Hello,

We are a toy brand selling to children of eight and up. We want a small remote-controlled bug robot for our next range: a six-legged beetle that really steps, driven by infrared. Children will race it over tables and hard floors indoors. We expect to sell 100,000 a year. It is a cheap, pocket-money toy, so after safety, cost matters most.

It should go forward and back, turn on the spot and stop, and cover at least 200 mm a second. The back should be red and see-through, so that the works show, and two eyes should light up. To fit our pack it may be at most 75 mm long, 85 mm wide over the feet at full stride and 35 mm high. Keep it under 25 g, as it will fall off tables. One charge should give a quarter of an hour of play.

It has to work with the handset we already sell. That sends 38 kHz infrared at 940 nm, and it charges the toy at 5 V through a lead with a mini USB B plug. The plug's grip can be up to 10.6 mm wide and 8.5 mm high. The toy must not be able to run while it charges. If a child holds a leg still, nothing inside may overheat.

It must pass EN 71-1 and EN 62115, and the battery may only be reached with a tool.

A contract toy maker will build it. Like most in the trade, they have sheet metal presses, plastics moulding, die casting, turning, painting and printing, board assembly and long benches for hand assembly. They buy motors, batteries, springs and small hardware from regular suppliers.

Please send us a proposal.

---

**What the brief comes down to**

Turning on the spot means that the left and right legs must run in opposite directions. At the 25 g limit the toy weighs 0.25 N, so each side carries 0.12 N. The hard part is fitting two drives, six stepping legs and a battery into a height of 35 mm, at a toy's price. At 100,000 a year every plastic piece can have its own injection mould, so I put shape into the mouldings and keep the number of pieces down.

**Feet that lift without a second joint**

A crank on an upright axle moves a foot round a level oval. It pushes, but it never lifts, so each leg would need a second joint. I tilt the whole gearbox instead. Each side is a flat gearbox leaning at 35°, and the two form a V. The crank's throw is 1.6 mm, so the foot rises by about 3.2 × sin 35° = 1.8 mm on its way forward. A 20° tilt would give 1.1 mm, and bearing play takes part of that.

Each leg has an eye on its crank pin and a slot on a fixed guide pin, 6.1 mm from the crank's axis. A swinging link would do the slot's job, but would add six links and their pins.

**Two motors in line along the keel**

A single motor would need a reversing clutch to turn the toy on the spot. Two motors, one for each side, need only electronics. I choose 6 x 12 mm coreless motors.

Standing parallel to the crank axles, a motor with its shaft is 16 mm long. The gearbox has 4.65 mm between floor and ceiling. So the motors lie along the body. Side by side, they would push each side out by 3 mm and take the width over the feet from 77 to 83 mm, almost all of the 85 allowed. I put them one behind the other: the front one drives the left legs, the rear one the right. The right gearbox is then the left one turned half round, and one tray mould serves both.

**22 to 1 in a flat box**

A one-start worm turns a 16-tooth wheel. The wheel drives the middle crank and one end crank, each with 22 teeth, and a 16-tooth idler passes the drive on to the third. That makes 16 × 22/16 = 22 to 1. At about 36,000 rpm under load, the cranks turn 27 times a second.

- **Speed:** while it is down, the middle foot swings 14.7° each way, 8.8 mm beyond its guide pin. That is a 4.5 mm step. Two steps a turn give about 240 mm/s before slip.
- **Torque needed:** the worst case is a rear foot carrying its whole side on a floor with a friction coefficient of 1. The push takes 0.12 N × 11.2/7.7 × 1.6 mm = 0.28 mN m, and the lift 0.12 × sin 35° × 1.6 = 0.11. Together that is 0.4 mN m.
- **Torque available:** 0.08 mN m × 22 × 0.4 worm efficiency = 0.7 mN m running, and 2.6 at stall.
- **Strength at stall, in mid-stride:** if one crank takes everything, its pin carries 2.6/1.6 = 1.6 N and bends at about 2 MPa. The leg presses up to 3.5 N on its 1 mm steel guide pin, 1.65 mm above the pin's seat, or about 60 MPa. The gear teeth see about 3 MPa. Towards the ends of the stroke the forces on pins and legs rise, and have yet to be worked out.

The module is 0.4. Worms and cranks are acetal, wheels and idlers nylon, so unlike plastics run on each other. The idler passes under the other side's worm. Its teeth are chamfered by 0.6 mm, which leaves a gap of 0.5 mm; square corners would leave 0.12, less than the 0.15 of end play.

**Legs that bend first**

Each leg is one nylon moulding with a flat 2.8 mm tail and a 1.8 mm blade. The tail slides between the crank's face and the ceiling. Wings 6 mm wide at the eye keep it from rolling. Timing holes in cranks and tray set the phase, so that the middle foot carries its side while the front and rear feet swing forward.

**Trays and lid**

The two trays and the upper chassis are ABS. Cradles and end stops for the motor are moulded in the same tray as the worm wheel's axle seat, so one piece sets the worm's mesh. Steel pins are pressed into 0.99 mm seats, and their upper ends are shut into blind pockets in the upper chassis. They are held at both ends without any clips.

The upper chassis is drawn upward, with a slide on each side for the leaning walls. Its eight tray-screw pilots stand 35° off the draw, so they are drilled in a jig afterwards.

**Battery, board and handset**

Two AAA cells weigh about 23 g, nearly the whole allowance. An 80 mAh lithium pouch with its protection circuit weighs 2.3 g. At 0.27 A it lasts 0.08/0.27 = 0.30 h, or 18 minutes.

The cell lies on the board, and the infrared receiver lies on the cell, looking up through the shell. A slide switch connects the cell either to the controller or to the charger. Each motor's bridge has a shunt. A motor runs on 0.12 A and stalls at 0.43, and the controller shuts its bridge off after half a second above 0.3 A. The can takes in 3.7 × 0.43 × 0.5 = 0.8 J and warms by less than 2 K.

Under the board, a linear Hall sensor on each side reads the middle crank, whose pin holds a 1 x 2 mm magnet. Once a turn the pin passes below the sensor, and the field there swings by about 4 mT, which gives 40 mV. A magnet that came loose would have a flux index of about 27 kG²mm²; EN 71-1 asks for less than 50.

The motor leads rise through slots beside the board. All leads end on flat pads on top, with slack enough to lift the board.

**A plug that must pass under the head**

A level socket in the nose would have 2.7 mm between its axis and the head's rim; half the plug's grip is 4.25. Tipped down by 35°, the axis passes 5.9 mm below the head's front edge. The socket drops into a pocket between a back wall and two lips, and a rib of the shell holds it down.

**The shell**

The shell is transparent red polycarbonate, 1.1 to 1.15 mm thick, from a polished tool. Two screws from below hold it, so the battery can't be reached without a screwdriver.

**Assembly and service**

1. Drop the socket into the upper chassis and stick foam pads under its deck.
2. Press five pins into each tray and a magnet into each middle crank. Lay in the cranks, pin them with the timing jig, then add wheel and idler.
3. Lay in the motor with its worm, take the jig off and lay the legs on.
4. Feed the motor leads through, close each gearbox and drive four screws.
5. Screw on the board, solder the leads, add the cell and receiver, and solder the cell last.
6. Screw on the shell.

Two screws open the toy for a new cell. Four more take off a tray.

**Check against the brief**

- **Forward, back, turn, stop:** met by two reversible drives.
- **200 mm/s:** to be tested, and likely missed for a moment after some starts and turns. The motors aren't locked to each other. When both sides are in step, the body rocks on its middle feet, an end of the keel brushes the floor, and I estimate as little as 150 mm/s. Locking the sides together would stop it turning. Instead, the controller reads the crank sensors and holds the sides half a turn apart on a straight run. The slower motor sets the pace: if it is a tenth slow, that leaves 240 × 0.9 = 216 mm/s before slip. Slip of 8% or a low cell takes that below 200, so unless tests show speed in hand, the motors need a faster winding. To get out of step, one side runs a tenth slower and loses half a turn in 0.5/2.7 = 0.2 s. The buyer has yet to say whether so short a miss counts. How well the controller holds the sides apart is to be tested too. This adds two sensors and two magnets to the cost.
- **Size:** met, at 63 mm long, 77 wide at full stride and about 28.5 high.
- **Under 25 g:** met by estimate at 18 g: main plastics 8.4, motors 2.8, cell 2.3, the rest about 4.5.
- **Falls off tables:** likely missed. Off a 0.75 m table, 18 g lands with 0.018 × 9.81 × 0.75 = 0.13 J. One foot bearing 4 N would have to give 0.13/4 = 33 mm to absorb that. The blades need more give or strength, then a drop test of the whole toy.
- **Quarter of an hour:** 18 minutes calculated; to be tested.
- **Red see-through back, lit eyes:** back met; eyes lit, their brightness through the red to be tested. The works don't show yet: the white upper chassis hides motors and gears, so it must be moulded clear. From above, the board will still cover the motors.
- **Handset:** infrared range through the shell is to be tested. The plug clears the head's front edge, but its axis meets the table about 17 mm from the socket's mouth, so the toy must be picked up or laid on its back to charge.
- **No running while charging:** met by the switch.
- **Held leg:** the can warms by less than 2 K for each stall by calculation. The winding inside it, repeated restarts, and a leg braked so that its motor stays just under 0.3 A, are to be tested. Such a leg makes 0.3² × 3.7/0.43 = 0.8 W in the winding, a whole stall's heat every second, so the controller also adds up each motor's heat from its shunt, restarts included, and shuts the bridge off in time. The slide switch wipes that sum, so it starts close to its limit whenever the toy is switched on. The limit has to be found by test before the toy can be released, and rough play may bring pauses.
- **EN 71-1 and EN 62115:** to be tested. Battery behind screws: met.
- **Cost at 100,000 a year:** not costed. Moulds, bought parts and hand assembly must be priced before release.

There are two more weak spots. There is no slip clutch and the worm can't be driven backwards, so a forced leg has to bend. I estimate that a foot bears 4 N sideways; a hand's full force will break the leg. The leg windows are also open, so hair and dust can get in. Neither is solved: the drive needs a slip clutch or the legs a tougher blade, and the windows need flexible lips.

design.py (build123d, millimetres) builds the pieces and their assembly, and ends with product, the parts list, where each made piece names the folder of its shop programs. Its other words: bodies: what moves as one, the first standing still; joins: how the copies of a body hold; joints: a tree, each at 0 in the pose drawn; loops: pins that close a linkage; couples: gears, screws, belts and cables; cables: drawn only; order: each copy with the way it comes from, and how far; show: about six seconds of the product at work; along: threaded on before the wire is fixed; yearly: how many are made in a year; spec: the ratings, loads, sizes and flows of such a product; drives: what moves each axis; balances: it walks, flies, swims or balances; tolerances: datums, sizes and fits that matter, by piece. Part 1 of 2:

FILE: design.py
"""A six-legged infrared toy beetle. The head points to +x, its left side is +y.

The body is a V of two like gearboxes. In each, a motor in the keel turns a worm, a worm wheel, an idler and three
cranks. Each leg rides on its crank pin and slides on a guide pin, so its foot runs round an oval. As the gearboxes
are tilted, the oval has height: a foot is down on its way back and up on its way forward.
"""
import functools
import math

from build123d import *


# The V. On a side, x runs along the body, u outward up the slope, and w square to the slope from the belly.
TILT = 35
KEEL_Z = 1.0  # where the two belly planes would meet
KEEL_R = 2.0
BULGE_R = 5.2  # the keel swells round each motor
BULGE_X = (2.5, 6.5)  # where the swelling begins, and where it is full
FLOOR = 1.0
SEAM = 3.3  # w at which the trays meet the upper chassis
CEILING = 5.65  # w of the underside of the upper chassis
RIM = 6.7  # w at which the shell sits
RIM_Z = 12.3  # round head and tail the rim is level
DECK_Z = 11.15  # the flat middle of the upper chassis
WALL = 1.0
SIDE_DRAFT = 3
DRAFT = 1
SPREAD = SEAM * math.tan(math.radians(SIDE_DRAFT))  # how much larger a tray is at the seam
SIDE_OUTLINE = [(3.6, 21.2, 2), (8.4, 19.5, 9), (11.6, 17.0, 1.5), (18.3, 16.9, 0), (19.5, 15.4, 0)]  # x, u and radius; the rear half is its mirror image
CHIN_X = 22.9
CHIN_Y = 7.1

# Screws
SCREW_D = 1.4
SCREW_HEAD_D = 2.7
SCREW_HEAD_H = 1.15
SCREW_PILOT = 1.1
SCREW_CLEAR = 1.6
LEAD_IN = 0.2  # the chamfer at the mouth of a hole
SCREW_NOTCH = 2.9
SCREW_SEAT = 1.2  # w of the side screws' seats
SIDE_BOSS_D = 3.6
SIDE_SCREWS = [(4.4, 19.8, 80), (18.9, 15.7, 45)]  # x, u, and the way the head's notch opens; mirrored to the rear
SIDE_SCREW_L = 5.5  # its point ends flush with the upper chassis
SHORT_SCREW_L = 4
HEAD_SCREW = (28.9, 13.7)  # x and z of its seat; the head is sunk in the nose
TAIL_SCREW = (-28.7, 11.3)  # sunk too, out of the way of a finger on the switch
BOARD_SCREWS_X = (-17.4, 12.7)
BOSS_D = 2.8

# Gear train, 22 to 1
MODULE = 0.4
PRESSURE_ANGLE = 20
THINNING = 0.06  # off each tooth, for backlash
CRANK_TEETH = 22
WHEEL_TEETH = 16  # worm wheel and idler
WORM_PITCH_D = 3.4
WORM_THINNING = 0.1  # off the thread, as it stands askew in the wheel's straight teeth
WORM_RELIEF = 0.01  # beside the mould's parting the groove runs straight, and so much wider
WORM_L = 4.0
WORM_BORE = 0.76  # pressed on the motor's shaft, 0.04 under as its maker asks
WORM_GAP = 1.4  # from the motor's face
LEAD = math.pi * MODULE
GEAR_W = 1.15  # the gears' undersides
GEAR_T = 1.55
GEAR_TOP = GEAR_W + GEAR_T
END_PLAY = 0.15  # of gears and legs, under the ceiling
RUN = 0.1  # a bore is so much larger than what it turns on
CRANK_CHAMFER = 0.3  # on the tips of its teeth: it leads wheel and idler into mesh
IDLER_CHAMFER = 0.6  # keeps its teeth 0.5 from the other side's worm, and 0.25 with all play taken up
SEAT_D = 2.8
THRUST_RING_D = 7.6  # keeps a crank from tipping under its leg
GREASE_WELL = (5.2, 0.1)  # across and deep
GATE_PIT = (1.2, 0.3)  # across and deep: a gear's gate is sunk, so that its stub stays off the tray
GATE_R = 1.9
STUB = (2.0, 0.9)  # a crank's axle, across and high
THROW = 1.6
CRANK_PIN_D = 2.2
TIMING_HOLE_D = 1.0  # opposite the crank pin: a jig's pin goes through it into the tray until the train is in mesh
TIMING_HOLE_R = 2.6
TIMING_HOLE_W = 0.6  # its floor in the tray
MAGNET = (1.0, 2.0)  # across and long; in a middle crank's pin, for the Hall sensor under the board
MAGNET_SEAT = 0.97  # a light press; the ceiling shuts the magnet in
MAGNET_SUNK = 0.1  # below the pin's end
HUB_D = 4.0
AXLE_SEAT_W = 2.2  # an axle's boss reaches up into its gear, and is its thrust seat
AXLE_RECESS_D = SEAT_D + 0.3
PIN_D = 1.0
PIN_L = 6
PIN_FOOT = 0.8  # w of the pins' lower ends
PIN_SEAT = 0.99  # a light press, which ABS bears; the pin is shut in at both ends
PIN_RUN = PIN_D + RUN
PIN_ROOM = 0.15  # over a pin's upper end, in its blind pocket

# Motors, 6 x 12 coreless, one behind the other in the keel
MOTOR_D = 6
MOTOR_L = 12
MOTOR_SHAFT = 0.8
MOTOR_SHAFT_OUT = 4
MOTOR_NOSE = 2.2
MOTOR_W = 4.5
MOTOR_X = 8.0  # the front faces
MOTOR_PLAY = 0.1
MOTOR_WIRE_D = 0.8
MOTOR_LEAD_Y = 1.2
CRADLES_X = (10, 18)
CRADLE_T = 1.2
CRADLE_LIP = (5.7, 2.0)  # u and w of a cradle's low side, beside the crank gear
STOP = (1.0, 4.5, 3.1)  # an end stop's thickness, and the u and w that it reaches
STOP_LEAD_IN = 0.3
LAP_U = -0.1  # along its motor a tray laps over the middle plane, as far as this
LAP_GAP = 0.1
RIB = 1.0
MOTOR_U = MOTOR_W * math.tan(math.radians(TILT))
MOTOR_Z = KEEL_Z + MOTOR_W / math.cos(math.radians(TILT))

# Places of the axles and guide pins
MIDDLE_CRANK_U = 14.0
CORNER_CRANK_U = 10.8
GUIDE_REACH = 6.1  # from a crank's axis to its guide pin
SPLAY = 26.5  # of the front and rear legs, at the middle of their swing
SWING = math.degrees(math.asin(THROW / GUIDE_REACH))
CENTRES = MODULE * (CRANK_TEETH + WHEEL_TEETH) / 2
WHEEL_U = MOTOR_U + (WORM_PITCH_D + MODULE * WHEEL_TEETH) / 2
WHEEL_X = math.sqrt(CENTRES**2 - (MIDDLE_CRANK_U - WHEEL_U) ** 2)
CORNER_X = WHEEL_X + math.sqrt(CENTRES**2 - (CORNER_CRANK_U - WHEEL_U) ** 2)
WHEELS = {"front": Vector(WHEEL_X, WHEEL_U), "rear": Vector(-WHEEL_X, WHEEL_U)}
CRANKS = {"front": Vector(CORNER_X, CORNER_CRANK_U), "middle": Vector(0, MIDDLE_CRANK_U), "rear": Vector(-CORNER_X, CORNER_CRANK_U)}
HEADINGS = {"front": 90 - SPLAY, "middle": 90, "rear": 90 + SPLAY}
GUIDES = {leg: at + Vector(GUIDE_REACH, 0).rotate(Axis.Z, HEADINGS[leg]) for leg, at in CRANKS.items()}
TIMING = {"front": 102, "middle": -7, "rear": 293}  # crank angles, to the nearest tooth, as the timing holes set them: the middle foot carries its side while the other two swing forward

# Legs: a slotted tail inside the gearbox, and a flat blade outside. Forced at the foot, the nylon blade bends away before a tooth, pin or slot gives.
TAIL_B = 3.2
TAIL_L = 8.0  # from the eye to the middle of its round end
FILM = 0.05  # of grease, under the tail
TAIL_W0 = GEAR_TOP + FILM  # it lies on the crank's face and on the bed round its guide pin
TAIL_W1 = CEILING - END_PLAY + FILM
BED_B = 2.2  # along the tail
ROOT_W0 = 1.5  # the deeper part of the root, which stays outside the bed
ROOT_FROM = GUIDE_REACH + THROW + BED_B / 2 + 0.35
EYE_D = 4.0
EYE_BORE = CRANK_PIN_D + RUN
WINGS = (3.2, 6.0)  # long and wide: between crank and ceiling they keep the leg from rolling
WINGS_X = 1.0
SLOT_ROOM = 0.15  # at each end
WINDOW_GAP = 0.3
BLADE_FROM = 7.0  # here a blade turns and leans against its tail
BLADE_T = 1.8
BLADE_EDGE_R = 0.65
KNEE_R = 1.3
ANKLE_R = 3
TOE_R = 0.8
BLADES = {  # the points are along the blade and w; the front one rises from rise on
    "front": dict(turn=6, lean=4, rise=3.5, knee=(5.3, 6.1), ankle=(9.0, -7.9), toe=(8.3, -18.2), heel=(6.7, -7.7), armpit=(2.6, 1.5)),
    "middle": dict(turn=-8, lean=-2.5, rise=None, knee=(6.6, 5.4), ankle=(10.1, -5.6), toe=(8.8, -20.9), heel=(7.4, -6.3), armpit=(2.9, 1.5)),
    "rear": dict(turn=2.5, lean=-0.5, rise=None, knee=(9.8, 4.9), ankle=(13.4, -9.1), toe=(12.3, -18.8), heel=(11.0, -9.2), armpit=(6.4, 1.3)),
}

# Shell
SHELL_WALL = 1.15
SHELL_ARC = 68  # each section is an ellipse's arc of so many degrees to each side
SHELL_ROWS = [  # x, half width at the rim, height of the ridge
    (-31.2, 3.2, 14.2), (-30, 4.6, 16.0), (-28, 6.2, 18.3), (-26, 7.6, 20.2), (-22, 10.0, 23.0), (-18, 11.7, 24.8), (-14, 13.0, 26.1),
    (-10, 13.8, 26.9), (-6, 14.3, 27.4), (-2, 14.5, 27.6), (2, 14.4, 27.4), (6, 14.0, 26.9), (10, 13.3, 26.1), (14, 12.3, 25.1),
    (18, 11.0, 23.8), (22, 9.2, 21.9), (25, 7.4, 20.0), (28, 5.0, 17.4)]
HEAD_X = 26.9
HEAD_Z = 11.5
HEAD_R = 6.7
HEAD_H = 8.0
HEAD_WALL = 1.1
SNOUT = [(26.0, 11.1), (32.0, 2.1)]  # the line of a cheek at the rim, in x and y; its end is the corner of the nose
SNOUT_LEAN = 14
SNOUT_R = 2.0
NECK_X = (26.0, 27.6)  # between these the rim drops from the V to its level part
GROOVE_B = 0.6
GROOVE_DEPTH = 0.2
SPINE_GROOVE = (-29.5, -1.0)
PLATE_GROOVE = [(-1.0, 0), (-0.2, 2.0), (2.4, 4.0), (5.7, 5.6), (9.4, 6.5), (13.0, 7.0)]
SHIELD_GROOVE = [(15.5, 0), (14.7, 3.0), (13.8, 5.1), (13.0, 7.0), (12.6, 9.0), (12.7, 11.0), (13.1, 13.5)]
KEEPER_X = (23.3, 25.0)  # a rib between the eyes that holds the socket down

# Upper chassis
BRIM_INSET = 1.0
BRIM_X = (-30.3, 25.0)
LUG = (15.5, 11.0, 1.1)  # x, y and radius of the small lug over a front leg's root; the rear one is its mirror image
FINS = [(-21.3, 15.5), (-15.0, 18.8), (-9.6, 20.2), (-2.6, 20.8), (7.2, 20.0)]  # x and u of the fins that centre the shell
FIN_H = 1.7
PIN_CAP = (2.8, 1.0, 1.15)  # its length, its reach beyond the pin, and its height: it closes the pocket over a steel pin
FENCE_Y = 6.7  # inside of the walls beside the cell
FENCE_Z = 17.4
TAB_Z = 20.2
TABS_X = [(-11.0, -7.3), (5.4, 8.8)]
POST_D = 3.2
AXLE_BOSS_D = 3.6
LEAD_X = 19.8  # the motors' leads rise here, beside the board
LEAD_SLOT = 2.1
TUB_Y = 5.7  # the tail is a tub round the switch
NOSE_Y = 4.95  # the nose houses the charging socket, and carries the head screw
NOSE_Z = (12.6, 14.0)
NOSE_OUTLINE = [(26.4, NOSE_Y), (28.1, 4.5), (30.1, 1.3)]
NOSE_PAD = (2.6, 14.9)  # half width and top of the seat for the shell's boss
NOSE_RAMP_X = 23.5  # behind this the cheeks fall away

# Charging socket: mini USB B. It looks forward and down, so that a plug with the standard's largest grip, 10.6 x 8.5, passes under the head.
SOCKET_B = 7.7
SOCKET_LOW_B = 6.6
SOCKET_H = 3.9
SOCKET_L = 5.7
SOCKET_SKIN = 0.4
SOCKET_DIP = 35
SOCKET_PLACE = Pos(25.6, 0, 9.6) * Rot(0, SOCKET_DIP, 0)  # the middle of its mouth; the plug comes from its +x
SOCKET_LIP = (0.7, 0.3)  # lips of the nose, so long and so high, keep it from coming out with the plug
SOCKET_PLAY = 0.05
SOCKET_TAIL = 0.6
SOCKET_TAIL_Y = 1.6

# Board, cell, receiver, eyes and switch
BOARD_Z = 15.0
BOARD_T = 0.8
BOARD_OUTLINE = [(-26.8, 3.9), (-24.0, 6.4), (21.5, 6.4), (24.9, 4.1), (27.2, 4.1)]
WIRE_D = 0.5
FORK = (22.9, 1.5)  # where the slot for the shell's rib ends, and its width
WIRE_PADS = {  # flat pads on top
    "left motor": [(20.0, 1.2), (20.0, -1.2)], "right motor": [(-20.0, -1.2), (-20.0, 1.2)],
    "cell": [(-14.2, -1.5), (-14.2, 1.5)], "socket": [(21.9, -1.3), (21.9, 1.3)], "receiver": [(19.2, 4.9), (20.8, 4.3), (22.4, 3.7)]}
PAD = (5, 5, 1)  # foam tape
PAD_R = 0.5
CELL = (20.5, 12, 5)
CELL_X = -0.75
CELL_TAPE_L = 4.5  # the protection circuit under its amber tape
CELL_PAD = (15, 9.5, 1)
RECEIVER = (6, 5, 2)
RECEIVER_X = 5
RECEIVER_PITCH = 1.27
EYE_AT = (26.1, 2.5)
HALL_Y = 4.9  # under the board, where a middle crank's pin points at it once a turn
SWITCH = (8.5, 3.7, 3.5)
SWITCH_X = -24.6
SWITCH_ROOM = 0.35  # all round its body
SWITCH_LEVER = (2, 1.5, 5)
LEVER_ROOM = 0.5
SWITCH_TRAVEL = 2
SWITCH_PITCH = 2.5
SWITCH_HOLE = 0.9
BOARD_TOP = BOARD_Z + BOARD_T
CELL_Z = BOARD_TOP + CELL_PAD[2]
MOTOR_PAD_X = sum(CRADLES_X) / 2
MOTOR_PAD_Z = DECK_Z - WALL - PAD[2]  # squeezed by a third, it presses a can into its cradles and keeps it from turning
RECEIVER_Z = CELL_Z + CELL[2] + PAD[2]

FAR = 60
UP = (Align.CENTER, Align.CENTER, Align.MIN)
DOWN = (Align.CENTER, Align.CENTER, Align.MAX)
LEFT = Pos(0, 0, KEEL_Z) * Rot(TILT, 0, 0)  # from x, u, w of the left side to the product's frame
RIGHT = Rot(0, 0, 180) * LEFT  # the right gearbox is the left one turned round


def point(place, *at):
    return tuple((place * Pos(*at)).position)


def way_of(place, *way):
    return tuple((place * Pos(*way)).position - place.position)


def slope(w):
    """The plane of the left side at that w."""
    return Plane(LEFT).offset(w)


def vee_z(w, y):
    """The height of the V's plane w at y."""
    return KEEL_Z + (w + abs(y) * math.sin(math.radians(TILT))) / math.cos(math.radians(TILT))


def above_vee(w, flat=0.0):
    """All that lies above the V at w, and above the height flat."""
    half = (flat - vee_z(w, 0)) / math.tan(math.radians(TILT))
    trough = [(-half, flat), (half, flat)] if half > 0 else [(0, vee_z(w, 0))]
    with BuildPart() as room:
        with BuildSketch(Plane.YZ):
            Polygon(*trough, (FAR, vee_z(w, FAR)), (FAR, 2 * FAR), (-FAR, 2 * FAR), (-FAR, vee_z(w, FAR)), align=None)
        extrude(amount=FAR, both=True)
    return room.part


def both_sides(points):
    """A closed outline from its half on +y."""
    return [(x, -y) for x, y in points] + list(reversed(points))


def beside(curve, distance, steps):
    """Points along a curve in the xy plane, so far to its left."""
    return [curve @ (k / steps) + (curve % (k / steps)).rotate(Axis.Z, 90) * distance for k in range(steps + 1)]


def side_screws():
    return [(way * x, u, 90 + way * (opens - 90)) for way in (-1, 1) for x, u, opens in SIDE_SCREWS]


def side_outline(grow=0.0):
    """A gearbox's outline in x and u, without chin and screw bosses."""
    half = [(SIDE_OUTLINE[-1][0], -4, 0), *reversed(SIDE_OUTLINE)]
    corners = half + [(-x, u, radius) for x, u, radius in reversed(half)]
    with BuildSketch() as outline:
        Polygon(*[(x, u) for x, u, _ in corners], align=None)
        for x, u, radius in corners:
            if radius:
                fillet(outline.vertices().sort_by_distance((x, u))[0], radius)
        if grow:
            offset(amount=grow, kind=Kind.INTERSECTION)
    return outline.sketch


def leg_windows(outer_half=False):
    """The room that the three legs sweep where they pass the wall; their deep roots need only its outer half."""
    half, flare = TAIL_B / 2 + WINDOW_GAP, math.tan(math.radians(SWING))
    with BuildSketch() as windows:
        for leg, guide in GUIDES.items():
            with Locations(Location(guide, HEADINGS[leg])):
                Polygon(*both_sides([(along, half + abs(along) * flare) for along in ((BED_B / 2 - 0.1, 5) if outer_half else (-3, 0, 5))]), align=None)
    return windows.sketch


# ---------------------------------------------------------------- chassis


def keel_bulges(inset=0.0):
    """The swellings under the two motors; with inset, the troughs inside them."""
    radius, end = BULGE_R - inset, CHIN_X - min(inset, WALL)
    with BuildPart() as bulges:
        with BuildSketch(Plane.XY.offset(MOTOR_W)) as profile:
            with Locations((0, MOTOR_U)):
                Polygon((BULGE_X[0], 0), (end, 0), (end, radius), (BULGE_X[1], radius), (BULGE_X[0], radius - 1.2), align=None)
            fillet(profile.vertices().sort_by_distance((BULGE_X[1], MOTOR_U + radius))[0], 6)
            if not inset:
                fillet(profile.vertices().sort_by_distance((end, MOTOR_U + radius))[0], 0.6)
        revolve(axis=Axis((0, MOTOR_U, MOTOR_W), (1, 0, 0)))
        split(bisect_by=Plane.XY.offset(FLOOR + 0.5), keep=Keep.BOTTOM)
        mirror(about=Plane.YZ)
    return bulges.part


def lower_chassis_skin():
    """The outside of a tray, in x, u, w."""
    world = LEFT.inverse()
    with BuildPart() as skin:
        with BuildSketch():  # the chin, at both ends
            Rectangle(2 * CHIN_X, 2 * SIDE_OUTLINE[-1][1])
        extrude(amount=SEAM, taper=-SIDE_DRAFT)
        split(bisect_by=Plane(world * Plane.XZ.offset(-CHIN_Y).location), keep=Keep.TOP)
        with BuildSketch():
            add(side_outline())
        with BuildSketch(Plane.XY.offset(SEAM)):
            add(side_outline(SPREAD))
        loft(ruled=True)
        with BuildSketch(Plane(world * Plane.YZ.location)):  # the keel is rounded
            Polygon((-FAR, -FAR), (FAR, -FAR), (FAR, vee_z(0, FAR)), (0, KEEL_Z), (-FAR, vee_z(0, FAR)), align=None)
            fillet(vertices().sort_by_distance((0, KEEL_Z))[0], KEEL_R)
        extrude(amount=FAR, both=True, mode=Mode.SUBTRACT)
        add(keel_bulges())
    return skin.part


def keel_lap(gap=0.0):
    """The room of a tray's own motor, from stop to stop; the other tray gives way to it."""
    with BuildPart() as lap:
        with Locations((MOTOR_X + MOTOR_L / 2, LAP_U - gap / 2, SEAM)):
            Box(MOTOR_L + 2 * (MOTOR_PLAY + STOP[0] + gap), MOTOR_U, MOTOR_D, align=(Align.CENTER, Align.MIN, Align.MAX))
    return lap.part


def motor_seat():
    """Two cradles and two end stops. They are in the tray that has the worm wheel, so one moulding sets the mesh"""
    (lip_u, lip_w), (thick, stop_u, stop_w) = CRADLE_LIP, STOP
    with BuildPart() as seat:
        with BuildSketch(*[Plane.YZ.offset(x) for x in CRADLES_X]):
            Polygon((LAP_U, -1), (lip_u, -1), (lip_u, lip_w), (MOTOR_U, lip_w), (MOTOR_U, SEAM), (LAP_U, SEAM), align=None)
            with Locations((MOTOR_U, MOTOR_W)):
                Circle(MOTOR_D / 2, mode=Mode.SUBTRACT)
        extrude(amount=CRADLE_T / 2, both=True)
        for way, face_x in ((-1, MOTOR_X - MOTOR_PLAY), (1, MOTOR_X + MOTOR_L + MOTOR_PLAY)):
            with Locations((face_x + way * thick / 2, LAP_U, stop_w)):
                Box(thick, stop_u - LAP_U, MOTOR_W, align=(Align.CENTER, Align.MIN, Align.MAX))
            chamfer(seat.edges().filter_by(Axis.Y).sort_by_distance((face_x, MOTOR_U, stop_w))[0], STOP_LEAD_IN)
    return seat.part


def leg_beds():
    """A bed round each guide pin, level with the cranks' faces. The tail lies on it all through its stroke."""
    with BuildSketch() as beds:
        with Locations(*[Location(guide, HEADINGS[leg] + 90) for leg, guide in GUIDES.items()]):
            SlotOverall(TAIL_B, BED_B)
    return beds.sketch


def timing_holes():
    """Where the cranks' timing holes stand over the tray: one set for the left side, and its mirror image for the right."""
    left = [at - Vector(TIMING_HOLE_R, 0).rotate(Axis.Z, crank_angle(leg)) for leg, at in CRANKS.items()]
    return left + [Vector(-at.X, at.Y) for at in left]


def make_lower_chassis():
    """One tray of the V, in x, u, w; the left and the right one are the same piece."""
    world = LEFT.inverse()
    with BuildPart() as room:
        with BuildSketch(Plane.XY.offset(FLOOR)):
            Rectangle(2 * (CHIN_X - WALL), 2 * SIDE_OUTLINE[-1][1])
        extrude(amount=SEAM)
        split(bisect_by=Plane(world * Plane.XZ.offset(WALL - CHIN_Y).location), keep=Keep.TOP)
        with BuildSketch(Plane.XY.offset(FLOOR)):
            add(side_outline(-WALL))
            add(leg_windows(outer_half=True))
        extrude(amount=SEAM)
        with BuildSketch(Plane.XY.offset(GEAR_TOP)):
            add(leg_windows())
        extrude(amount=SEAM)
        add(keel_bulges(FLOOR))
        add(motor_seat(), mode=Mode.SUBTRACT)
        with Locations(*[(x, u) for x, u, _ in side_screws()]):
            Cylinder(SIDE_BOSS_D / 2, SEAM, align=UP, mode=Mode.SUBTRACT)
    with BuildPart() as other_side:  # the tray ends at the middle plane, but for its lap
        Box(FAR, FAR, FAR)
        split(bisect_by=Plane(world * Plane.XZ.location), keep=Keep.TOP)
        add(keel_lap(), mode=Mode.SUBTRACT)
        with Locations(world * RIGHT):
            add(keel_lap(LAP_GAP))
    with BuildPart() as tray:
        add(lower_chassis_skin())
        add(room.part, mode=Mode.SUBTRACT)
        add(other_side.part, mode=Mode.SUBTRACT)
        extrude(leg_beds(), amount=GEAR_TOP)
        with Locations(*[(x, u, SCREW_SEAT) for x, u, _ in side_screws()]):
            Cylinder(SIDE_BOSS_D / 2, SEAM - SCREW_SEAT, align=UP)
            Cylinder(SCREW_CLEAR / 2, SEAM, align=UP, mode=Mode.SUBTRACT)
        extrude(screw_notches(), amount=SCREW_SEAT, mode=Mode.SUBTRACT)
        with Locations(*[at + (0, 0, FLOOR) for at in CRANKS.values()]):
            Cylinder(THRUST_RING_D / 2, GEAR_W - FLOOR, align=UP)
        with Locations(*[at + (0, 0, FLOOR - GREASE_WELL[1]) for at in (*CRANKS.values(), *WHEELS.values())]):  # grease wells
            Cylinder(GREASE_WELL[0] / 2, GEAR_W, align=UP, mode=Mode.SUBTRACT)
        with Locations(*[at + (0, 0, GEAR_W + STUB[1] - LEAD_IN) for at in CRANKS.values()]):  # the cranks' axles
            Cylinder(STUB[0] / 2, GEAR_W, align=DOWN)
            Cone(STUB[0] / 2, STUB[0] / 2 - LEAD_IN, LEAD_IN, align=UP)
        with Locations(*[at + (0, 0, TIMING_HOLE_W) for at in timing_holes()]):
            Cylinder(TIMING_HOLE_D / 2, GEAR_W, align=UP, mode=Mode.SUBTRACT)
        with Locations(*[at + (0, 0, FLOOR - GREASE_WELL[1]) for at in WHEELS.values()]):
            Cylinder(SEAT_D / 2, AXLE_SEAT_W - FLOOR + GREASE_WELL[1], align=UP)
        for pins, mouth in ((GUIDES, GEAR_TOP), (WHEELS, AXLE_SEAT_W)):  # seats of the steel pins
            with Locations(*[at + (0, 0, mouth) for at in pins.values()]):
                Cylinder(PIN_SEAT / 2, mouth - PIN_FOOT, align=DOWN, mode=Mode.SUBTRACT)
                Cone(PIN_SEAT / 2, PIN_SEAT / 2 + LEAD_IN, LEAD_IN, align=DOWN, mode=Mode.SUBTRACT)
    return tray.part


def screw_notches():
    """Room for the screws' heads, open to the side."""
    with BuildSketch() as notches:
        for x, u, opens in side_screws():
            with Locations(Location((x, u), opens)):
                with Locations((2, 0)):
                    SlotCenterToCenter(4, SCREW_NOTCH)
    return notches.sketch


def brim_outline():
    """The upper chassis closes the shell's underside, a little inside its rim."""
    rim = Edge.make_spline([Vector(x, half) for x, half, _ in SHELL_ROWS])
    inside = beside(rim, -BRIM_INSET, 16)
    with BuildSketch() as brim:
        with BuildLine():
            side = Spline(inside)
            Polyline(side @ 1, (inside[-1].X, 0), (inside[0].X, 0), side @ 0)
        make_face()
        with Locations((LUG[0], LUG[1]), (-LUG[0], LUG[1])):
            Circle(LUG[2])
        with Locations((BRIM_X[0], 0)):
            Rectangle(BRIM_X[1] - BRIM_X[0], FAR, align=(Align.MIN, Align.MIN), mode=Mode.INTERSECT)
    return brim.sketch


def socket_section(grow=0.0):
    """The mini USB B profile about its axis, in y and z."""
    half, low, high = SOCKET_B / 2 + grow, SOCKET_LOW_B / 2 + grow, SOCKET_H / 2 + grow
    side = [(low, -high), (low, -0.75), (half, 0.05), (half, high)]
    return side + [(-y, z) for y, z in reversed(side)]


def by_socket(ahead, up):
    """The x and z of a point so far ahead of the socket's mouth, and so far over its axis."""
    x, _, z = point(SOCKET_PLACE, ahead, 0, up)
    return x, z


def pocket_corners():
    """In x and z: the foot of the back wall and of the lower lip, that lip's edge and end, and the edge of the upper lip."""
    half, dip = SOCKET_H / 2, math.radians(SOCKET_DIP)
    lip = half - SOCKET_LIP[1]
    return (by_socket(-SOCKET_L - SOCKET_PLAY, -half), by_socket(SOCKET_PLAY, -half), by_socket(SOCKET_PLAY, -lip), by_socket(SOCKET_LIP[0], -lip),
            by_socket(SOCKET_PLAY + SOCKET_LIP[1] * math.tan(dip), lip))


def socket_pocket():
    """The socket drops in from above, between a back wall and two lips; the plug comes in between the lips."""
    back, foot, lower_lip, _, upper_lip = pocket_corners()
    lip, lean = SOCKET_H / 2 - SOCKET_LIP[1], (BOARD_Z - foot[1]) * math.tan(math.radians(DRAFT))
    *lower, (half, _) = socket_section(2 * SOCKET_PLAY)[:4]
    side = [*lower, (half + lean, BOARD_Z / 2)]
    with BuildPart() as pocket:
        with BuildSketch(Plane.XZ):
            Polygon(back, foot, lower_lip, by_socket(2, -lip), by_socket(2, lip), upper_lip, (upper_lip[0] + lean / 2, BOARD_Z), (back[0] - lean / 2, BOARD_Z), align=None)
        extrude(amount=NOSE_Y, both=True)
        with BuildSketch(Plane(SOCKET_PLACE * Plane.YZ.location)):
            Polygon(*side, *[(-y, z) for y, z in reversed(side)], align=None)
        extrude(amount=2 * SOCKET_L, both=True, mode=Mode.INTERSECT)
    return pocket.part


def nose():
    """A deep cheek on each side of the socket, its sloping floor, and the seat of the head screw."""
    under, front_x = -SOCKET_H / 2 - WALL, NOSE_OUTLINE[-1][0] + 1
    back, sill = by_socket(-SOCKET_L - 0.5, under), by_socket(SOCKET_LIP[0], under)
    brow_x = sill[0] + (NOSE_Z[0] - sill[1]) * math.tan(math.radians(SOCKET_DIP))
    with BuildPart() as outline:
        with BuildSketch(Plane.XY.offset(NOSE_Z[0])) as plan:
            Polygon(*both_sides([(0, NOSE_Y), *NOSE_OUTLINE]), align=None)
        extrude(plan.sketch, amount=BOARD_Z - NOSE_Z[0], dir=(0, 0, 1))
        extrude(plan.sketch, amount=NOSE_Z[0] / 2, dir=(0, 0, -1), taper=DRAFT)
    with BuildPart() as block:
        with BuildSketch(Plane.XZ):
            Polygon(back, sill, (brow_x, NOSE_Z[0]), (front_x, NOSE_Z[0]), (front_x, NOSE_Z[1]), (NOSE_RAMP_X, NOSE_Z[1]), (back[0], RIM_Z), align=None)
        extrude(amount=2 * NOSE_Y, both=True)
        with Locations((KEEPER_X[1], 0, NOSE_Z[1])):
            Box(FAR, 2 * NOSE_PAD[0], NOSE_PAD[1] - NOSE_Z[1], align=(Align.MIN, Align.CENTER, Align.MIN))
        add(outline.part, mode=Mode.INTERSECT)
        add(above_vee(SEAM), mode=Mode.INTERSECT)  # its lower corners are bevelled
    return block.part


def shell_screw_notches():
    """Room for the heads of the two shell screws, open to the ends."""
    with BuildPart() as notches:
        for x, seat in (HEAD_SCREW, TAIL_SCREW):
            with BuildSketch(Plane.XY.offset(seat)):
                with Locations((x + math.copysign(1, x), 0)):
                    SlotCenterToCenter(2, SCREW_NOTCH)
            extrude(amount=-3)
    return notches.part


def lead_slot():
    """The way through the plate for the left motor's leads; it flares outward, past the board's edge."""
    inner, outer = NOSE_Y + 0.05, CHIN_Y - WALL - 0.1
    foot = vee_z(CEILING, outer)
    with BuildPart() as slot:
        with BuildSketch(Plane.YZ.offset(LEAD_X)):
            Polygon((inner, DECK_Z), (outer, DECK_Z), (outer, foot), (outer + (BOARD_Z - foot) * math.tan(math.radians(TILT)), BOARD_Z), (inner, BOARD_Z), align=None)
        extrude(amount=LEAD_SLOT / 2, both=True)
    return slot.part


def leaning_wall(grow, draft):
    """The left gearbox's outline, drawn up from the seam with draft."""
    with BuildPart() as prism:
        for height in (0, 2 * RIM):
            with BuildSketch(slope(SEAM + height)):
                add(side_outline(grow + height * math.tan(math.radians(draft))))
        loft(ruled=True)
    return prism.part


def pin_pocket():
    """Blind, for the upper end of a steel pin. Its inner wall is upright, so that the mould draws, and closes in on the pin's tip"""
    half, deep = PIN_RUN / 2, PIN_FOOT + PIN_L + PIN_ROOM - CEILING
    roof = half - PIN_ROOM * math.tan(math.radians(TILT))
    with BuildPart() as pocket:
        with BuildSketch(Plane.YZ):
            Polygon((half, 0), (half, deep), (-roof, deep), (-roof - deep * math.tan(math.radians(TILT + DRAFT)), 0), align=None)
        extrude(amount=half, both=True)
        with BuildSketch(Plane.XY.offset(LEAD_IN)):
            Rectangle(PIN_RUN, PIN_RUN)
        extrude(amount=-LEAD_IN, taper=-45)
    return pocket.part


def pocket_mouths():
    return [place * Pos(at.X, at.Y, CEILING) for place in (LEFT, RIGHT) for at in (*GUIDES.values(), *WHEELS.values())]


def pilot_mouths():
    return [place * Pos(x, u, SEAM) for place in (LEFT, RIGHT) for x, u, _ in side_screws()]


def moulded_upper_chassis():
    """The lid of both gearboxes. It carries the socket, the board and the shell."""
    over_ceiling = above_vee(CEILING, DECK_Z - WALL)
    switch_room = [size + 2 * SWITCH_ROOM for size in (SWITCH[1], SWITCH[0])]
    with BuildPart() as over_deck:
        add(above_vee(RIM, DECK_Z))
        with Locations((SWITCH_X, 0, RIM_Z)):  # behind the switch the tail is solid up to the shell's rim
            Box(FAR, FAR, FAR, align=(Align.MAX, Align.CENTER, Align.MAX), mode=Mode.SUBTRACT)
    with BuildPart() as room:
        add(leaning_wall(SPREAD - WALL, -DRAFT))
        with BuildSketch(slope(SEAM)):
            add(leg_windows())
        extrude(amount=2 * RIM)
        with BuildSketch(Plane.XY.offset(BOARD_Z)):
            Rectangle(2 * (CHIN_X + SPREAD - WALL - 0.15), 2 * (CHIN_Y - WALL - 0.1))
        extrude(amount=-BOARD_Z, taper=-DRAFT)
        add(over_ceiling, mode=Mode.SUBTRACT)
    with BuildPart() as saddles:  # they catch a motor that is knocked out of its cradles
        with Locations(*[(way * x, 0, MOTOR_Z + 1.9) for way in (-1, 1) for x in CRADLES_X]):
            Box(RIB, 4.2, DECK_Z - MOTOR_Z - 2.4, align=UP)
        with Locations(Location((0, 0, MOTOR_Z), (0, 90, 0))):
            Cylinder(MOTOR_D / 2 + MOTOR_PLAY, FAR, mode=Mode.SUBTRACT)
    with BuildPart() as plate:
        add(over_ceiling)
        with Locations((-CHIN_X, 0, DECK_Z - WALL)):
            Box(FAR / 2, 2 * TUB_Y, BOARD_Z, align=(Align.MAX, Align.CENTER, Align.MIN))
        extrude(brim_outline(), amount=FAR / 2, dir=(0, 0, 1), mode=Mode.INTERSECT)
    with BuildPart() as axle_bosses:
        with Locations(*[point(LEFT, at.X, at.Y, CEILING) for at in WHEELS.values()]):
            Cylinder(AXLE_BOSS_D / 2, AXLE_BOSS_D)
        split(bisect_by=slope(CEILING), keep=Keep.TOP)
    with BuildPart() as fence:  # the walls beside the cell, and the caps over the pins
        for (x0, x1), top in ((TABS_X[0], TAB_Z), (TABS_X[1], TAB_Z), ((TABS_X[0][0], TABS_X[1][1]), FENCE_Z)):
            with BuildSketch(Plane.XY.offset(RIM_Z)):
                with Locations(((x0 + x1) / 2, FENCE_Y + 0.55)):
                    Rectangle(x1 - x0, 1.2)
            extrude(amount=top - RIM_Z, taper=DRAFT)
        length, beyond, high = PIN_CAP
        for x, u, _ in (*GUIDES.values(), *WHEELS.values()):
            with BuildSketch(Plane(LEFT * Plane.YZ.offset(x).location)):
                Polygon((u - beyond - high, RIM), (u + beyond, RIM), (u + beyond, RIM + high), (u - beyond, RIM + high), align=None)
            extrude(amount=length / 2, both=True)
        add(over_deck.part, mode=Mode.INTERSECT)
    with BuildPart() as chassis:
        # the left half: walls, plate and bosses
        add(leaning_wall(SPREAD, DRAFT))
        with BuildSketch(Plane.XY.offset(BOARD_Z)):
            Rectangle(2 * (CHIN_X + SPREAD + 0.15), 2 * (CHIN_Y + 0.1))
        extrude(amount=-BOARD_Z, taper=DRAFT)
        add(room.part, mode=Mode.SUBTRACT)
        add([plate.part, saddles.part, axle_bosses.part])
        with Locations(LEFT):
            with Locations(*[(x, u, SEAM) for x, u, _ in side_screws()]):
                Cylinder(SIDE_BOSS_D / 2, RIM, align=UP)
        add(above_vee(SEAM), mode=Mode.INTERSECT)
        add(over_deck.part, mode=Mode.SUBTRACT)
        # on top: the fence, the fins under the shell, and the nose
        add(fence.part)
        for x, u in FINS:
            with BuildSketch(Plane(LEFT * Plane.YZ.offset(x).location)):
                Polygon((u - 2.2, RIM), (u, RIM), (u - 0.6, RIM + FIN_H), (u - 0.9, RIM + FIN_H), align=None)
            extrude(amount=RIB / 2, both=True)
        add(nose())
        split(bisect_by=Plane.XZ, keep=Keep.BOTTOM)
        mirror(about=Plane.XZ)
        with Locations(*pocket_mouths()):
            add(pin_pocket(), mode=Mode.SUBTRACT)
        with Locations(*pilot_mouths()):  # lead-ins for drill and screw
            Cone(SCREW_PILOT / 2 + LEAD_IN, 0, SCREW_PILOT / 2 + LEAD_IN, align=UP, mode=Mode.SUBTRACT)
        # along the middle
        with Locations(*[(x, 0, DECK_Z) for x in BOARD_SCREWS_X]):
            Cone(POST_D / 2, POST_D / 2 - 0.1, BOARD_Z - DECK_Z, align=UP)
        with Locations(*[(x, 0, BOARD_Z) for x in BOARD_SCREWS_X]):
            Cylinder(SCREW_PILOT / 2, BOARD_Z - DECK_Z, align=DOWN, mode=Mode.SUBTRACT)
            Cone(SCREW_PILOT / 2, SCREW_PILOT / 2 + LEAD_IN, LEAD_IN, align=DOWN, mode=Mode.SUBTRACT)
        with Locations(*[(x, 0, seat) for x, seat in (HEAD_SCREW, TAIL_SCREW)]):
            Cylinder(SCREW_CLEAR / 2, 2 * WALL, align=UP, mode=Mode.SUBTRACT)
        add([shell_screw_notches(), socket_pocket(), lead_slot(), lead_slot().rotate(Axis.Z, 180)], mode=Mode.SUBTRACT)
        with Locations((SWITCH_X, 0, DECK_Z)):  # only the switch's lever comes through the tail's floor
            Box(*switch_room, 2 * WALL, align=UP, mode=Mode.SUBTRACT)
            Box(SWITCH_LEVER[1] + 2 * LEVER_ROOM, SWITCH_LEVER[0] + SWITCH_TRAVEL + 2 * LEVER_ROOM, WALL, align=DOWN, mode=Mode.SUBTRACT)
    return chassis.part


def make_upper_chassis():
    """The side screws' pilots are round and closed. They are drilled in a jig, as the mould has no slanted core pins"""
    with BuildPart() as chassis:
        add(moulded_upper_chassis())
        with Locations(*pilot_mouths()):
            Cylinder(SCREW_PILOT / 2, RIM - SEAM, align=UP, mode=Mode.SUBTRACT)
    return chassis.part


# ---------------------------------------------------------------- shell


@functools.cache
def shell_back(inset=0.0):
    """The beetle's back as one solid that reaches down past the rim; with inset, the same so much further in."""
    arc, sections = math.radians(SHELL_ARC), []
    for k, (x, half, ridge) in enumerate(SHELL_ROWS):
        before, after = SHELL_ROWS[max(k - 1, 0)], SHELL_ROWS[min(k + 1, len(SHELL_ROWS) - 1)]
        thick_y, thick_z = (inset * math.hypot(1, (after[i] - before[i]) / (after[0] - before[0])) for i in (1, 2))
        high = (ridge - max(vee_z(RIM, half), RIM_Z)) / (1 - math.cos(arc))
        turns = [math.radians(a) for a in range(-120, 121, 15)]
        points = [Vector(x, (half / math.sin(arc) - thick_y) * math.sin(t), ridge - high + (high - thick_z) * math.cos(t)) for t in turns]
        sections.append(Wire([Edge.make_spline(points, parameters=turns), Edge.make_line(points[-1], points[0])]))
    return Solid.make_loft(sections)


@functools.cache
def shell_head(inset=0.0):
    """A hood with flat cheeks and a blunt nose."""
    (x0, y0), (x1, y1) = SNOUT
    cheek = math.degrees(math.atan2(x1 - x0, y0 - y1))
    with BuildPart() as head:
        with BuildSketch(Plane.XZ):
            with BuildLine():
                dome = EllipticalCenterArc((HEAD_X, HEAD_Z), HEAD_R - inset, HEAD_H - inset, start_angle=90, arc_size=90)
                Polyline(dome @ 1, (HEAD_X, HEAD_Z), dome @ 0)
            make_face()
        revolve(axis=Axis((HEAD_X, 0, 0), (0, 0, 1)))
        for y, turn in ((y1, cheek), (-y1, -cheek), (0, 0)):
            outward = Vector(1, 0, 0).rotate(Axis.Y, -SNOUT_LEAN).rotate(Axis.Z, turn)
            split(bisect_by=Plane((x1, y, RIM_Z), z_dir=outward).offset(-inset), keep=Keep.BOTTOM)
        fillet([e for e in head.edges() if e.center().X > HEAD_X + 1 and e.center().Z > HEAD_Z + 0.1], SNOUT_R - inset)
    return head.part


@functools.cache
def over_shell_rim():
    """All that lies above the shell's rim, which follows the V and is level round the head."""
    drop = (vee_z(RIM, HEAD_R) - RIM_Z) / (NECK_X[1] - NECK_X[0])
    with BuildPart() as over:
        with BuildSketch(Plane.XZ):
            Polygon((NECK_X[1], RIM_Z), (FAR, RIM_Z), (FAR, FAR), (NECK_X[1] - (FAR - RIM_Z) / drop, FAR), align=None)
        extrude(amount=FAR, both=True)
        add(above_vee(RIM, RIM_Z))
    return over.part


@functools.cache
def shell_skin():
    """The outside, with the grooves that mark wing cases, plate and shield."""
    with BuildPart() as grooves:
        with BuildSketch(Plane.XY.offset(RIM_Z)):
            for half in (PLATE_GROOVE, SHIELD_GROOVE):
                middle = Edge.make_spline([Vector(x, -y) for x, y in half[:0:-1]] + [Vector(x, y) for x, y in half])
                with BuildLine():
                    left, right = Spline(beside(middle, GROOVE_B / 2, 30)), Spline(beside(middle, -GROOVE_B / 2, 30))
                    Line(left @ 0, right @ 0)
                    Line(left @ 1, right @ 1)
                make_face()
            with Locations((sum(SPINE_GROOVE) / 2, 0)):
                SlotCenterToCenter(SPINE_GROOVE[1] - SPINE_GROOVE[0] - GROOVE_B / 2, GROOVE_B)
        extrude(amount=FAR / 2, dir=(0, 0, 1))
        add(shell_back(GROOVE_DEPTH), mode=Mode.SUBTRACT)
    with BuildPart() as skin:
        add(shell_back())
        add(grooves.part, mode=Mode.SUBTRACT)
        add(shell_head())
    return skin.part


@functools.cache
def shell_room():
    """The inside, less the bosses for the head and tail screws and the rib over the socket."""
    with BuildPart() as keeper:
        with BuildSketch(Plane.XY.offset(RIM_Z)):
            with Locations((sum(KEEPER_X) / 2, 0)):
                Rectangle(KEEPER_X[1] - KEEPER_X[0], RIB)
        extrude(amount=HEAD_H, taper=-DRAFT / 2)
        split(bisect_by=Plane(SOCKET_PLACE).offset(SOCKET_H / 2 + SOCKET_PLAY), keep=Keep.TOP)
    with BuildPart() as room:
        add(shell_back(SHELL_WALL))
        split(bisect_by=Plane.YZ.offset(SHELL_ROWS[0][0] + SHELL_WALL), keep=Keep.TOP)
        add(shell_head(HEAD_WALL))
        add(keeper.part, mode=Mode.SUBTRACT)
        for (x, screw_seat), seat in ((HEAD_SCREW, NOSE_PAD[1]), (TAIL_SCREW, RIM_Z)):
            with Locations((x, 0, seat)):
                Cone(BOSS_D / 2, BOSS_D / 2 + 0.1, 8, align=UP, mode=Mode.SUBTRACT)
                Cylinder(SCREW_PILOT / 2, screw_seat + SHORT_SCREW_L + 0.5 - seat, align=UP)
                Cone(SCREW_PILOT / 2 + LEAD_IN, SCREW_PILOT / 2, LEAD_IN, align=UP)
    return room.part


def make_shell():
    with BuildPart() as shell:
        add(shell_skin())
        add(shell_room(), mode=Mode.SUBTRACT)
        add(over_shell_rim(), mode=Mode.INTERSECT)
    return shell.part


# ---------------------------------------------------------------- legs


def blade_plane(leg):
    """The middle plane of a left leg's blade: x along the blade, y along w."""
    blade, pivot = BLADES[leg], (ROOT_W0 + TAIL_W1) / 2
    return Plane(Pos(BLADE_FROM, 0, pivot) * Rot(0, 0, blade["turn"]) * Rot(blade["lean"], 0, 0) * Pos(0, 0, -pivot) * Plane.XZ.location)


def leg_holes():
    """The eye for the crank pin and the slot for the guide pin, each with a lead-in below."""
    with BuildPart() as holes:
        with BuildSketch(Plane.XY.offset(TAIL_W0 + LEAD_IN)) as outline:
            Circle(EYE_BORE / 2)
            with Locations((GUIDE_REACH, 0)):
                SlotCenterToCenter(2 * (THROW + SLOT_ROOM), PIN_RUN)
        extrude(outline.sketch, amount=TAIL_W1 - TAIL_W0 - LEAD_IN)
        extrude(outline.sketch, amount=-LEAD_IN, taper=-45)
    return holes.part


def leg_part(leg, left):
    """A leg: the crank pin's axis is z, and the tail runs along +x."""
    b = BLADES[leg]
    top, inner = TAIL_W1 - 0.05, ROOT_FROM - 0.4 - BLADE_FROM
    toe = Vector(b["toe"])
    outer_toe, inner_toe = (toe + (way := Vector(b[corner]) - toe).normalized().rotate(Axis.Z, side * math.degrees(math.acos(TOE_R / way.length))) * TOE_R for corner, side in (("ankle", -1), ("heel", 1)))
    with BuildPart() as blade:
        with BuildSketch(blade_plane(leg)) as profile:
            with BuildLine():
                Polyline(inner_toe, b["heel"], b["armpit"], (inner, ROOT_W0), (inner, top), *([(b["rise"], top)] if b["rise"] else []), b["knee"], b["ankle"], outer_toe)
                ThreePointArc(outer_toe, toe - (0, TOE_R), inner_toe)
            make_face()
            for corner, radius in ((b["knee"], KNEE_R), (b["ankle"], ANKLE_R), (b["heel"], 0.5), (b["armpit"], 0.3), *([((b["rise"], top), 2)] if b["rise"] else [])):
                fillet(profile.vertices().sort_by_distance(corner)[0], radius)
        extrude(amount=BLADE_T / 2, both=True)
        plane = blade_plane(leg)
        sides = [e for e in blade.edges() if abs(plane.to_local_coords(e.center()).Z) > BLADE_T / 4 and plane.to_local_coords(e.center()).X > inner + 0.01]
        fillet(sides, BLADE_EDGE_R)
    with BuildPart() as part:
        with BuildSketch(Plane.XY.offset(TAIL_W0)):
            with Locations((TAIL_L / 2, 0)):
                SlotCenterToCenter(TAIL_L, TAIL_B)
            Circle(EYE_D / 2)
            with Locations((WINGS_X, 0)):
                Ellipse(WINGS[0] / 2, WINGS[1] / 2)
        extrude(amount=TAIL_W1 - TAIL_W0)
        add(blade.part)
        with Locations((ROOT_FROM, 0, TAIL_W0)):  # the tail passes over its bed
            Box(FAR, FAR, FAR, align=(Align.MAX, Align.CENTER, Align.MAX), mode=Mode.SUBTRACT)
        add(leg_holes(), mode=Mode.SUBTRACT)
        if not left:
            mirror(about=Plane.XZ, mode=Mode.REPLACE)
    return part.part


def make_left_front_leg():
    return leg_part("front", True)


def make_left_middle_leg():
    return leg_part("middle", True)


def make_left_rear_leg():
    return leg_part("rear", True)


def make_right_front_leg():
    return leg_part("front", False)


def make_right_middle_leg():
    return leg_part("middle", False)


def make_right_rear_leg():
    return leg_part("rear", False)


# ---------------------------------------------------------------- gears


def gear_outline(teeth):
    """An involute spur gear with a tooth on +x."""
    pitch, angle = MODULE * teeth / 2, math.radians(PRESSURE_ANGLE)
    base, tip, root = pitch * math.cos(angle), pitch + MODULE, pitch - 1.25 * MODULE

    def flank(radius, side):
        roll = math.acos(base / max(radius, base))
        half = (LEAD / 2 - THINNING) / (2 * pitch) + math.tan(angle) - angle - math.tan(roll) + roll
        return Vector(radius, 0).rotate(Axis.Z, side * math.degrees(half))

    with BuildSketch() as gear:
        with BuildLine():
            for k in range(teeth):
                at = lambda radius, side, tooth=k: flank(radius, side).rotate(Axis.Z, tooth * 360 / teeth)
                Polyline(at(root, 1, k - 1), at(root, -1), at(base, -1))
                ThreePointArc(at(base, -1), at((base + tip) / 2, -1), at(tip, -1))
                Line(at(tip, -1), at(tip, 1))
                ThreePointArc(at(tip, 1), at((base + tip) / 2, 1), at(base, 1))
                Line(at(base, 1), at(root, 1))
        make_face()
    return gear.sketch


def toothed_disc(teeth, tip_chamfer):
    """A spur gear whose teeth are chamfered on top."""
    tip = MODULE * (teeth / 2 + 1)
    with BuildPart() as disc:
        extrude(gear_outline(teeth), amount=GEAR_T)
        Cone(tip - tip_chamfer + GEAR_T, tip - tip_chamfer, GEAR_T, align=UP, mode=Mode.INTERSECT)
    return disc.part


def gate_pit():
    """In a gear's underside, over the tray's grease well."""
    with BuildPart() as pit:
        with Locations((0, GATE_R)):
            Cylinder(GATE_PIT[0] / 2, GATE_PIT[1], align=UP)
    return pit.part


def crank_bore():
    """Blind, so that the crank pin stands on a whole face."""
    radius = (STUB[0] + RUN) / 2
    with BuildPart() as bore:
        Cylinder(radius, STUB[1] + RUN, align=UP)
        Cone(radius + LEAD_IN / 2, radius, LEAD_IN / 2, align=UP)
    return bore.part


def axle_recess():
    """In the underside of wheel and idler, for the axle's boss; a lead-in takes it on to the bore."""
    with BuildPart() as recess:
        Cylinder(AXLE_RECESS_D / 2, AXLE_SEAT_W - GEAR_W, align=UP)
        with Locations((0, 0, AXLE_SEAT_W - GEAR_W)):
            Cone(PIN_RUN / 2 + LEAD_IN, PIN_RUN / 2, LEAD_IN, align=UP)
    return recess.part


def make_crank_gear():
    with BuildPart() as gear:
        add(toothed_disc(CRANK_TEETH, CRANK_CHAMFER))
        with Locations((THROW, 0, GEAR_T)):
            Cylinder(CRANK_PIN_D / 2, CEILING - END_PLAY - GEAR_TOP, align=UP)
        chamfer(gear.edges().group_by(Axis.Z)[-1], LEAD_IN)
        add([crank_bore(), gate_pit()], mode=Mode.SUBTRACT)
        with Locations((-TIMING_HOLE_R, 0)):
            Cylinder(TIMING_HOLE_D / 2, GEAR_T, align=UP, mode=Mode.SUBTRACT)
        with Locations((THROW, 0, CEILING - END_PLAY - GEAR_W)):  # the magnet's seat, filled in the middle cranks only
            Cylinder(MAGNET_SEAT / 2, MAGNET[1] + MAGNET_SUNK, align=DOWN, mode=Mode.SUBTRACT)
            Cone(MAGNET_SEAT / 2, (MAGNET_SEAT + LEAD_IN) / 2, LEAD_IN / 2, align=DOWN, mode=Mode.SUBTRACT)
    return gear.part


def make_worm_wheel():
    """Its upper half meshes with the worm, its lower half with two cranks."""
    with BuildPart() as wheel:
        extrude(gear_outline(WHEEL_TEETH), amount=CEILING - END_PLAY - GEAR_W)
        Cylinder(PIN_RUN / 2, RIM, align=UP, mode=Mode.SUBTRACT)
        add([axle_recess(), gate_pit()], mode=Mode.SUBTRACT)
    return wheel.part


def make_idler_gear():
    """It passes under the other side's worm; its hub reaches up to the upper chassis."""
    with BuildPart() as idler:
        add(toothed_disc(WHEEL_TEETH, IDLER_CHAMFER))
        Cone(HUB_D / 2 + 0.2, HUB_D / 2, CEILING - END_PLAY - GEAR_W, align=UP)
        Cylinder(PIN_RUN / 2, RIM, align=UP, mode=Mode.SUBTRACT)
        add([axle_recess(), gate_pit()], mode=Mode.SUBTRACT)
    return idler.part


def worm_groove(grow=0.0):
    """The groove's section, in radius and along the axis."""
    pitch, flare = WORM_PITCH_D / 2, math.tan(math.radians(PRESSURE_ANGLE))
    half = lambda radius: LEAD / 4 + WORM_THINNING / 2 + grow + (radius - pitch) * flare
    root, outside = pitch - 1.25 * MODULE - grow, pitch + MODULE + 0.1
    return (root, -half(root)), (outside, -half(outside)), (outside, half(outside)), (root, half(root))


def make_worm():
    """One start, right hand; the groove crosses +x at z = 0. There and on -x it is relieved along y, so that the mould's halves draw off the flanks."""
    pitch, turns = WORM_PITCH_D / 2, range(-1, math.ceil(WORM_L / LEAD) + 1)
    with BuildPart() as groove:
        with BuildLine():
            Helix(LEAD, LEAD, pitch)
        with BuildSketch(Plane.XZ):
            Polygon(*worm_groove(), align=None)
        sweep(is_frenet=True)
    with BuildPart() as relief:
        with BuildSketch(Plane.XZ):
            Polygon(*worm_groove(WORM_RELIEF), align=None)
        extrude(amount=WORM_PITCH_D, both=True)
    with BuildPart() as worm:
        Cylinder(pitch + MODULE, WORM_L, align=UP, rotation=(0, 0, 90))
        for turn in turns:
            with Locations((0, 0, turn * LEAD)):
                add(groove.part, mode=Mode.SUBTRACT)
        for turn in turns:
            with Locations((0, 0, turn * LEAD), Location((0, 0, (turn + 0.5) * LEAD), 180)):
                add(relief.part, mode=Mode.SUBTRACT)
        Cylinder(WORM_BORE / 2, WORM_L, align=UP, mode=Mode.SUBTRACT)
        Cone(WORM_BORE / 2 + LEAD_IN, WORM_BORE / 2, LEAD_IN, align=UP, mode=Mode.SUBTRACT)
    return worm.part


# ---------------------------------------------------------------- board and pads


def make_board():
    with BuildPart() as board:
        with BuildSketch():
            Polygon(*both_sides(BOARD_OUTLINE), align=None)
            with Locations(*[(x, 0) for x in BOARD_SCREWS_X]):
                Circle(SCREW_CLEAR / 2, mode=Mode.SUBTRACT)
            with Locations((BOARD_OUTLINE[-1][0], 0)):
                SlotOverall(2 * (BOARD_OUTLINE[-1][0] - FORK[0]), FORK[1], mode=Mode.SUBTRACT)
            with Locations(*[(SWITCH_X, k * SWITCH_PITCH) for k in (-1, 0, 1)]):
                Circle(SWITCH_HOLE / 2, mode=Mode.SUBTRACT)
        extrude(amount=BOARD_T)
    return board.part


def pad_part(length, width, thickness):
    with BuildPart() as pad:
        with BuildSketch():
            RectangleRounded(length, width, PAD_R)
        extrude(amount=thickness)
    return pad.part


def make_foam_pad():
    return pad_part(*PAD)


def make_cell_pad():
    return pad_part(*CELL_PAD)

# ---------------------------------------------------------------- bought parts


def screw_part(length):
    """A cross-recessed pan head screw for plastics; its thread is drawn plain."""
    with BuildPart() as screw:
        Cylinder(SCREW_HEAD_D / 2, SCREW_HEAD_H, align=UP)
        fillet(screw.edges().group_by(Axis.Z)[-1], 0.5)
        with Locations((0, 0, SCREW_HEAD_H)):
            Box(1.5, 0.35, 0.7, align=DOWN, mode=Mode.SUBTRACT)
            Box(0.35, 1.5, 0.7, align=DOWN, mode=Mode.SUBTRACT)
        Cylinder(SCREW_D / 2, length - 1.1, align=DOWN)
        with Locations((0, 0, -length)):
            Cone(0.15, SCREW_D / 2, 1.1, align=UP)
    return screw.part


def make_chassis_screw():
    return screw_part(SIDE_SCREW_L)


def make_short_screw():
    return screw_part(SHORT_SCREW_L)


def make_steel_pin():
    with BuildPart() as pin:
        Cylinder(PIN_D / 2, PIN_L, align=UP)
        chamfer(pin.edges().filter_by(GeomType.CIRCLE), 0.1)
    return pin.part


def make_motor_can():
    with BuildPart() as can:
        Cylinder(MOTOR_D / 2, MOTOR_L, align=DOWN)
        fillet(can.edges().group_by(Axis.Z)[-1], 0.4)
        Cylinder(MOTOR_NOSE / 2, 0.5, align=UP)
        with Locations((0, 0, -MOTOR_L)):  # the rear cap lies inside the rim
            Cylinder(MOTOR_D / 2 - 0.5, 0.8, mode=Mode.SUBTRACT)
        with Locations((0, 0, 0.5)):
            Hole(MOTOR_SHAFT / 2 + 0.03, MOTOR_L - 1.5)
    return can.part


def make_motor_shaft():
    with BuildPart() as shaft:
        with Locations((0, 0, MOTOR_SHAFT_OUT)):
            Cylinder(MOTOR_SHAFT / 2, MOTOR_SHAFT_OUT + MOTOR_L - 3, align=DOWN)
        chamfer(shaft.edges().group_by(Axis.Z)[-1], 0.1)
    return shaft.part


def make_cell():
    with BuildPart() as cell:
        with Locations((CELL_TAPE_L / 2, 0, 0)):
            Box(CELL[0] - CELL_TAPE_L, CELL[1], CELL[2], align=UP)
        fillet(cell.edges().filter_by(Axis.X), 1.2)
        fillet(cell.faces().sort_by(Axis.X)[-1].edges(), 0.5)
    return cell.part


def make_cell_protection():
    with BuildPart() as tape:
        with Locations(((CELL_TAPE_L - CELL[0]) / 2, 0, 0)):
            Box(CELL_TAPE_L, CELL[1], CELL[2], align=UP)
        fillet(tape.edges().filter_by(Axis.X), 1.2)
        fillet(tape.faces().sort_by(Axis.X)[0].edges(), 0.8)
    return tape.part


def make_infrared_receiver():
    with BuildPart() as receiver:
        Box(*RECEIVER, align=UP)
        chamfer(receiver.edges().group_by(Axis.Z)[-1], 0.2)
        with Locations((0, 0, RECEIVER[2] - 1.3)):  # lens
            Sphere(1.9, arc_size1=20)
        with Locations(*[(RECEIVER[0] / 2 + 0.5, k * RECEIVER_PITCH, 0.6) for k in (-1, 0, 1)]):
            Box(1, 0.45, 0.3)
    return receiver.part


def make_eye_led():
    with BuildPart() as led:
        Box(1.3, 2.0, 0.5, align=UP)
        Cylinder(0.62, 0.85, align=UP)
        with Locations((0, 0, 0.85)):
            Sphere(0.62)
    return led.part


def make_hall_sensor():
    """In a SOT-23 case."""
    with BuildPart() as sensor:
        Box(2.9, 1.3, 1.1, align=UP)
        with Locations((-0.95, -0.9, 0), (0.95, -0.9, 0), (0, 0.9, 0)):
            Box(0.4, 0.6, 0.15, align=UP)
    return sensor.part


def make_crank_magnet():
    with BuildPart() as magnet:
        Cylinder(MAGNET[0] / 2, MAGNET[1], align=DOWN)
    return magnet.part


def make_charging_socket():
    """The mouth is the mini USB B's, 6.9 x 3.1, and looks along +x."""
    with BuildPart() as socket:
        with BuildSketch(Plane.YZ):
            Polygon(*socket_section(), align=None)
        extrude(amount=-SOCKET_L)
        with BuildSketch(Plane.YZ):
            Polygon(*socket_section(-SOCKET_SKIN), align=None)
        extrude(amount=0.7 - SOCKET_L, mode=Mode.SUBTRACT)
        with Locations((-SOCKET_L, 0, 0.45)):  # the tongue and its five contacts
            Box(SOCKET_L - 1, 5.0, 1.0, align=(Align.MIN, Align.CENTER, Align.CENTER))
            with Locations(*[(0, k * 0.8, -0.55) for k in range(-2, 3)]):
                Box(SOCKET_L - 1.3, 0.45, 0.2, align=(Align.MIN, Align.CENTER, Align.CENTER))
        with Locations(*[(-SOCKET_L, way * SOCKET_TAIL_Y, 0) for way in (-1, 1)]):  # the two of its five solder tails that are used
            Box(SOCKET_TAIL, 0.5, 0.3, align=(Align.MAX, Align.CENTER, Align.CENTER))
    return socket.part


def make_switch_body():
    length, width, height = SWITCH
    with BuildPart() as body:
        Box(length - 0.4, width - 0.4, height, align=UP)
        with Locations((0, 0, height)):
            Box(length, width, height - 0.8, align=DOWN)
            Box(SWITCH_LEVER[0] + SWITCH_TRAVEL + 0.2, SWITCH_LEVER[1] + 0.2, 2, mode=Mode.SUBTRACT)
        with Locations(*[(k * SWITCH_PITCH, 0, 0) for k in (-1, 0, 1)]):  # pins, clipped after soldering
            Box(0.6, 0.4, BOARD_T + 0.8, align=DOWN)
    return body.part


def make_switch_lever():
    with BuildPart() as lever:
        with Locations((SWITCH_TRAVEL / 2, 0, SWITCH[2] - 0.95)):  # in RUN
            Box(SWITCH_LEVER[0], SWITCH_LEVER[1], SWITCH_LEVER[2] + 0.95, align=UP)
    return lever.part


# ---------------------------------------------------------------- where the moving pieces stand


def heading(way):
    return math.degrees(math.atan2(way.Y, way.X))


def meshed(angle, teeth, at, other_teeth, other_at):
    """The angle of a tooth of the other gear, if this one has a tooth at angle."""
    line = heading(other_at - at)
    return line + 180 + ((line - angle) * teeth + 180) / other_teeth


def wheel_angle(end):
    return meshed(TIMING["middle"], CRANK_TEETH, CRANKS["middle"], WHEEL_TEETH, WHEELS[end])
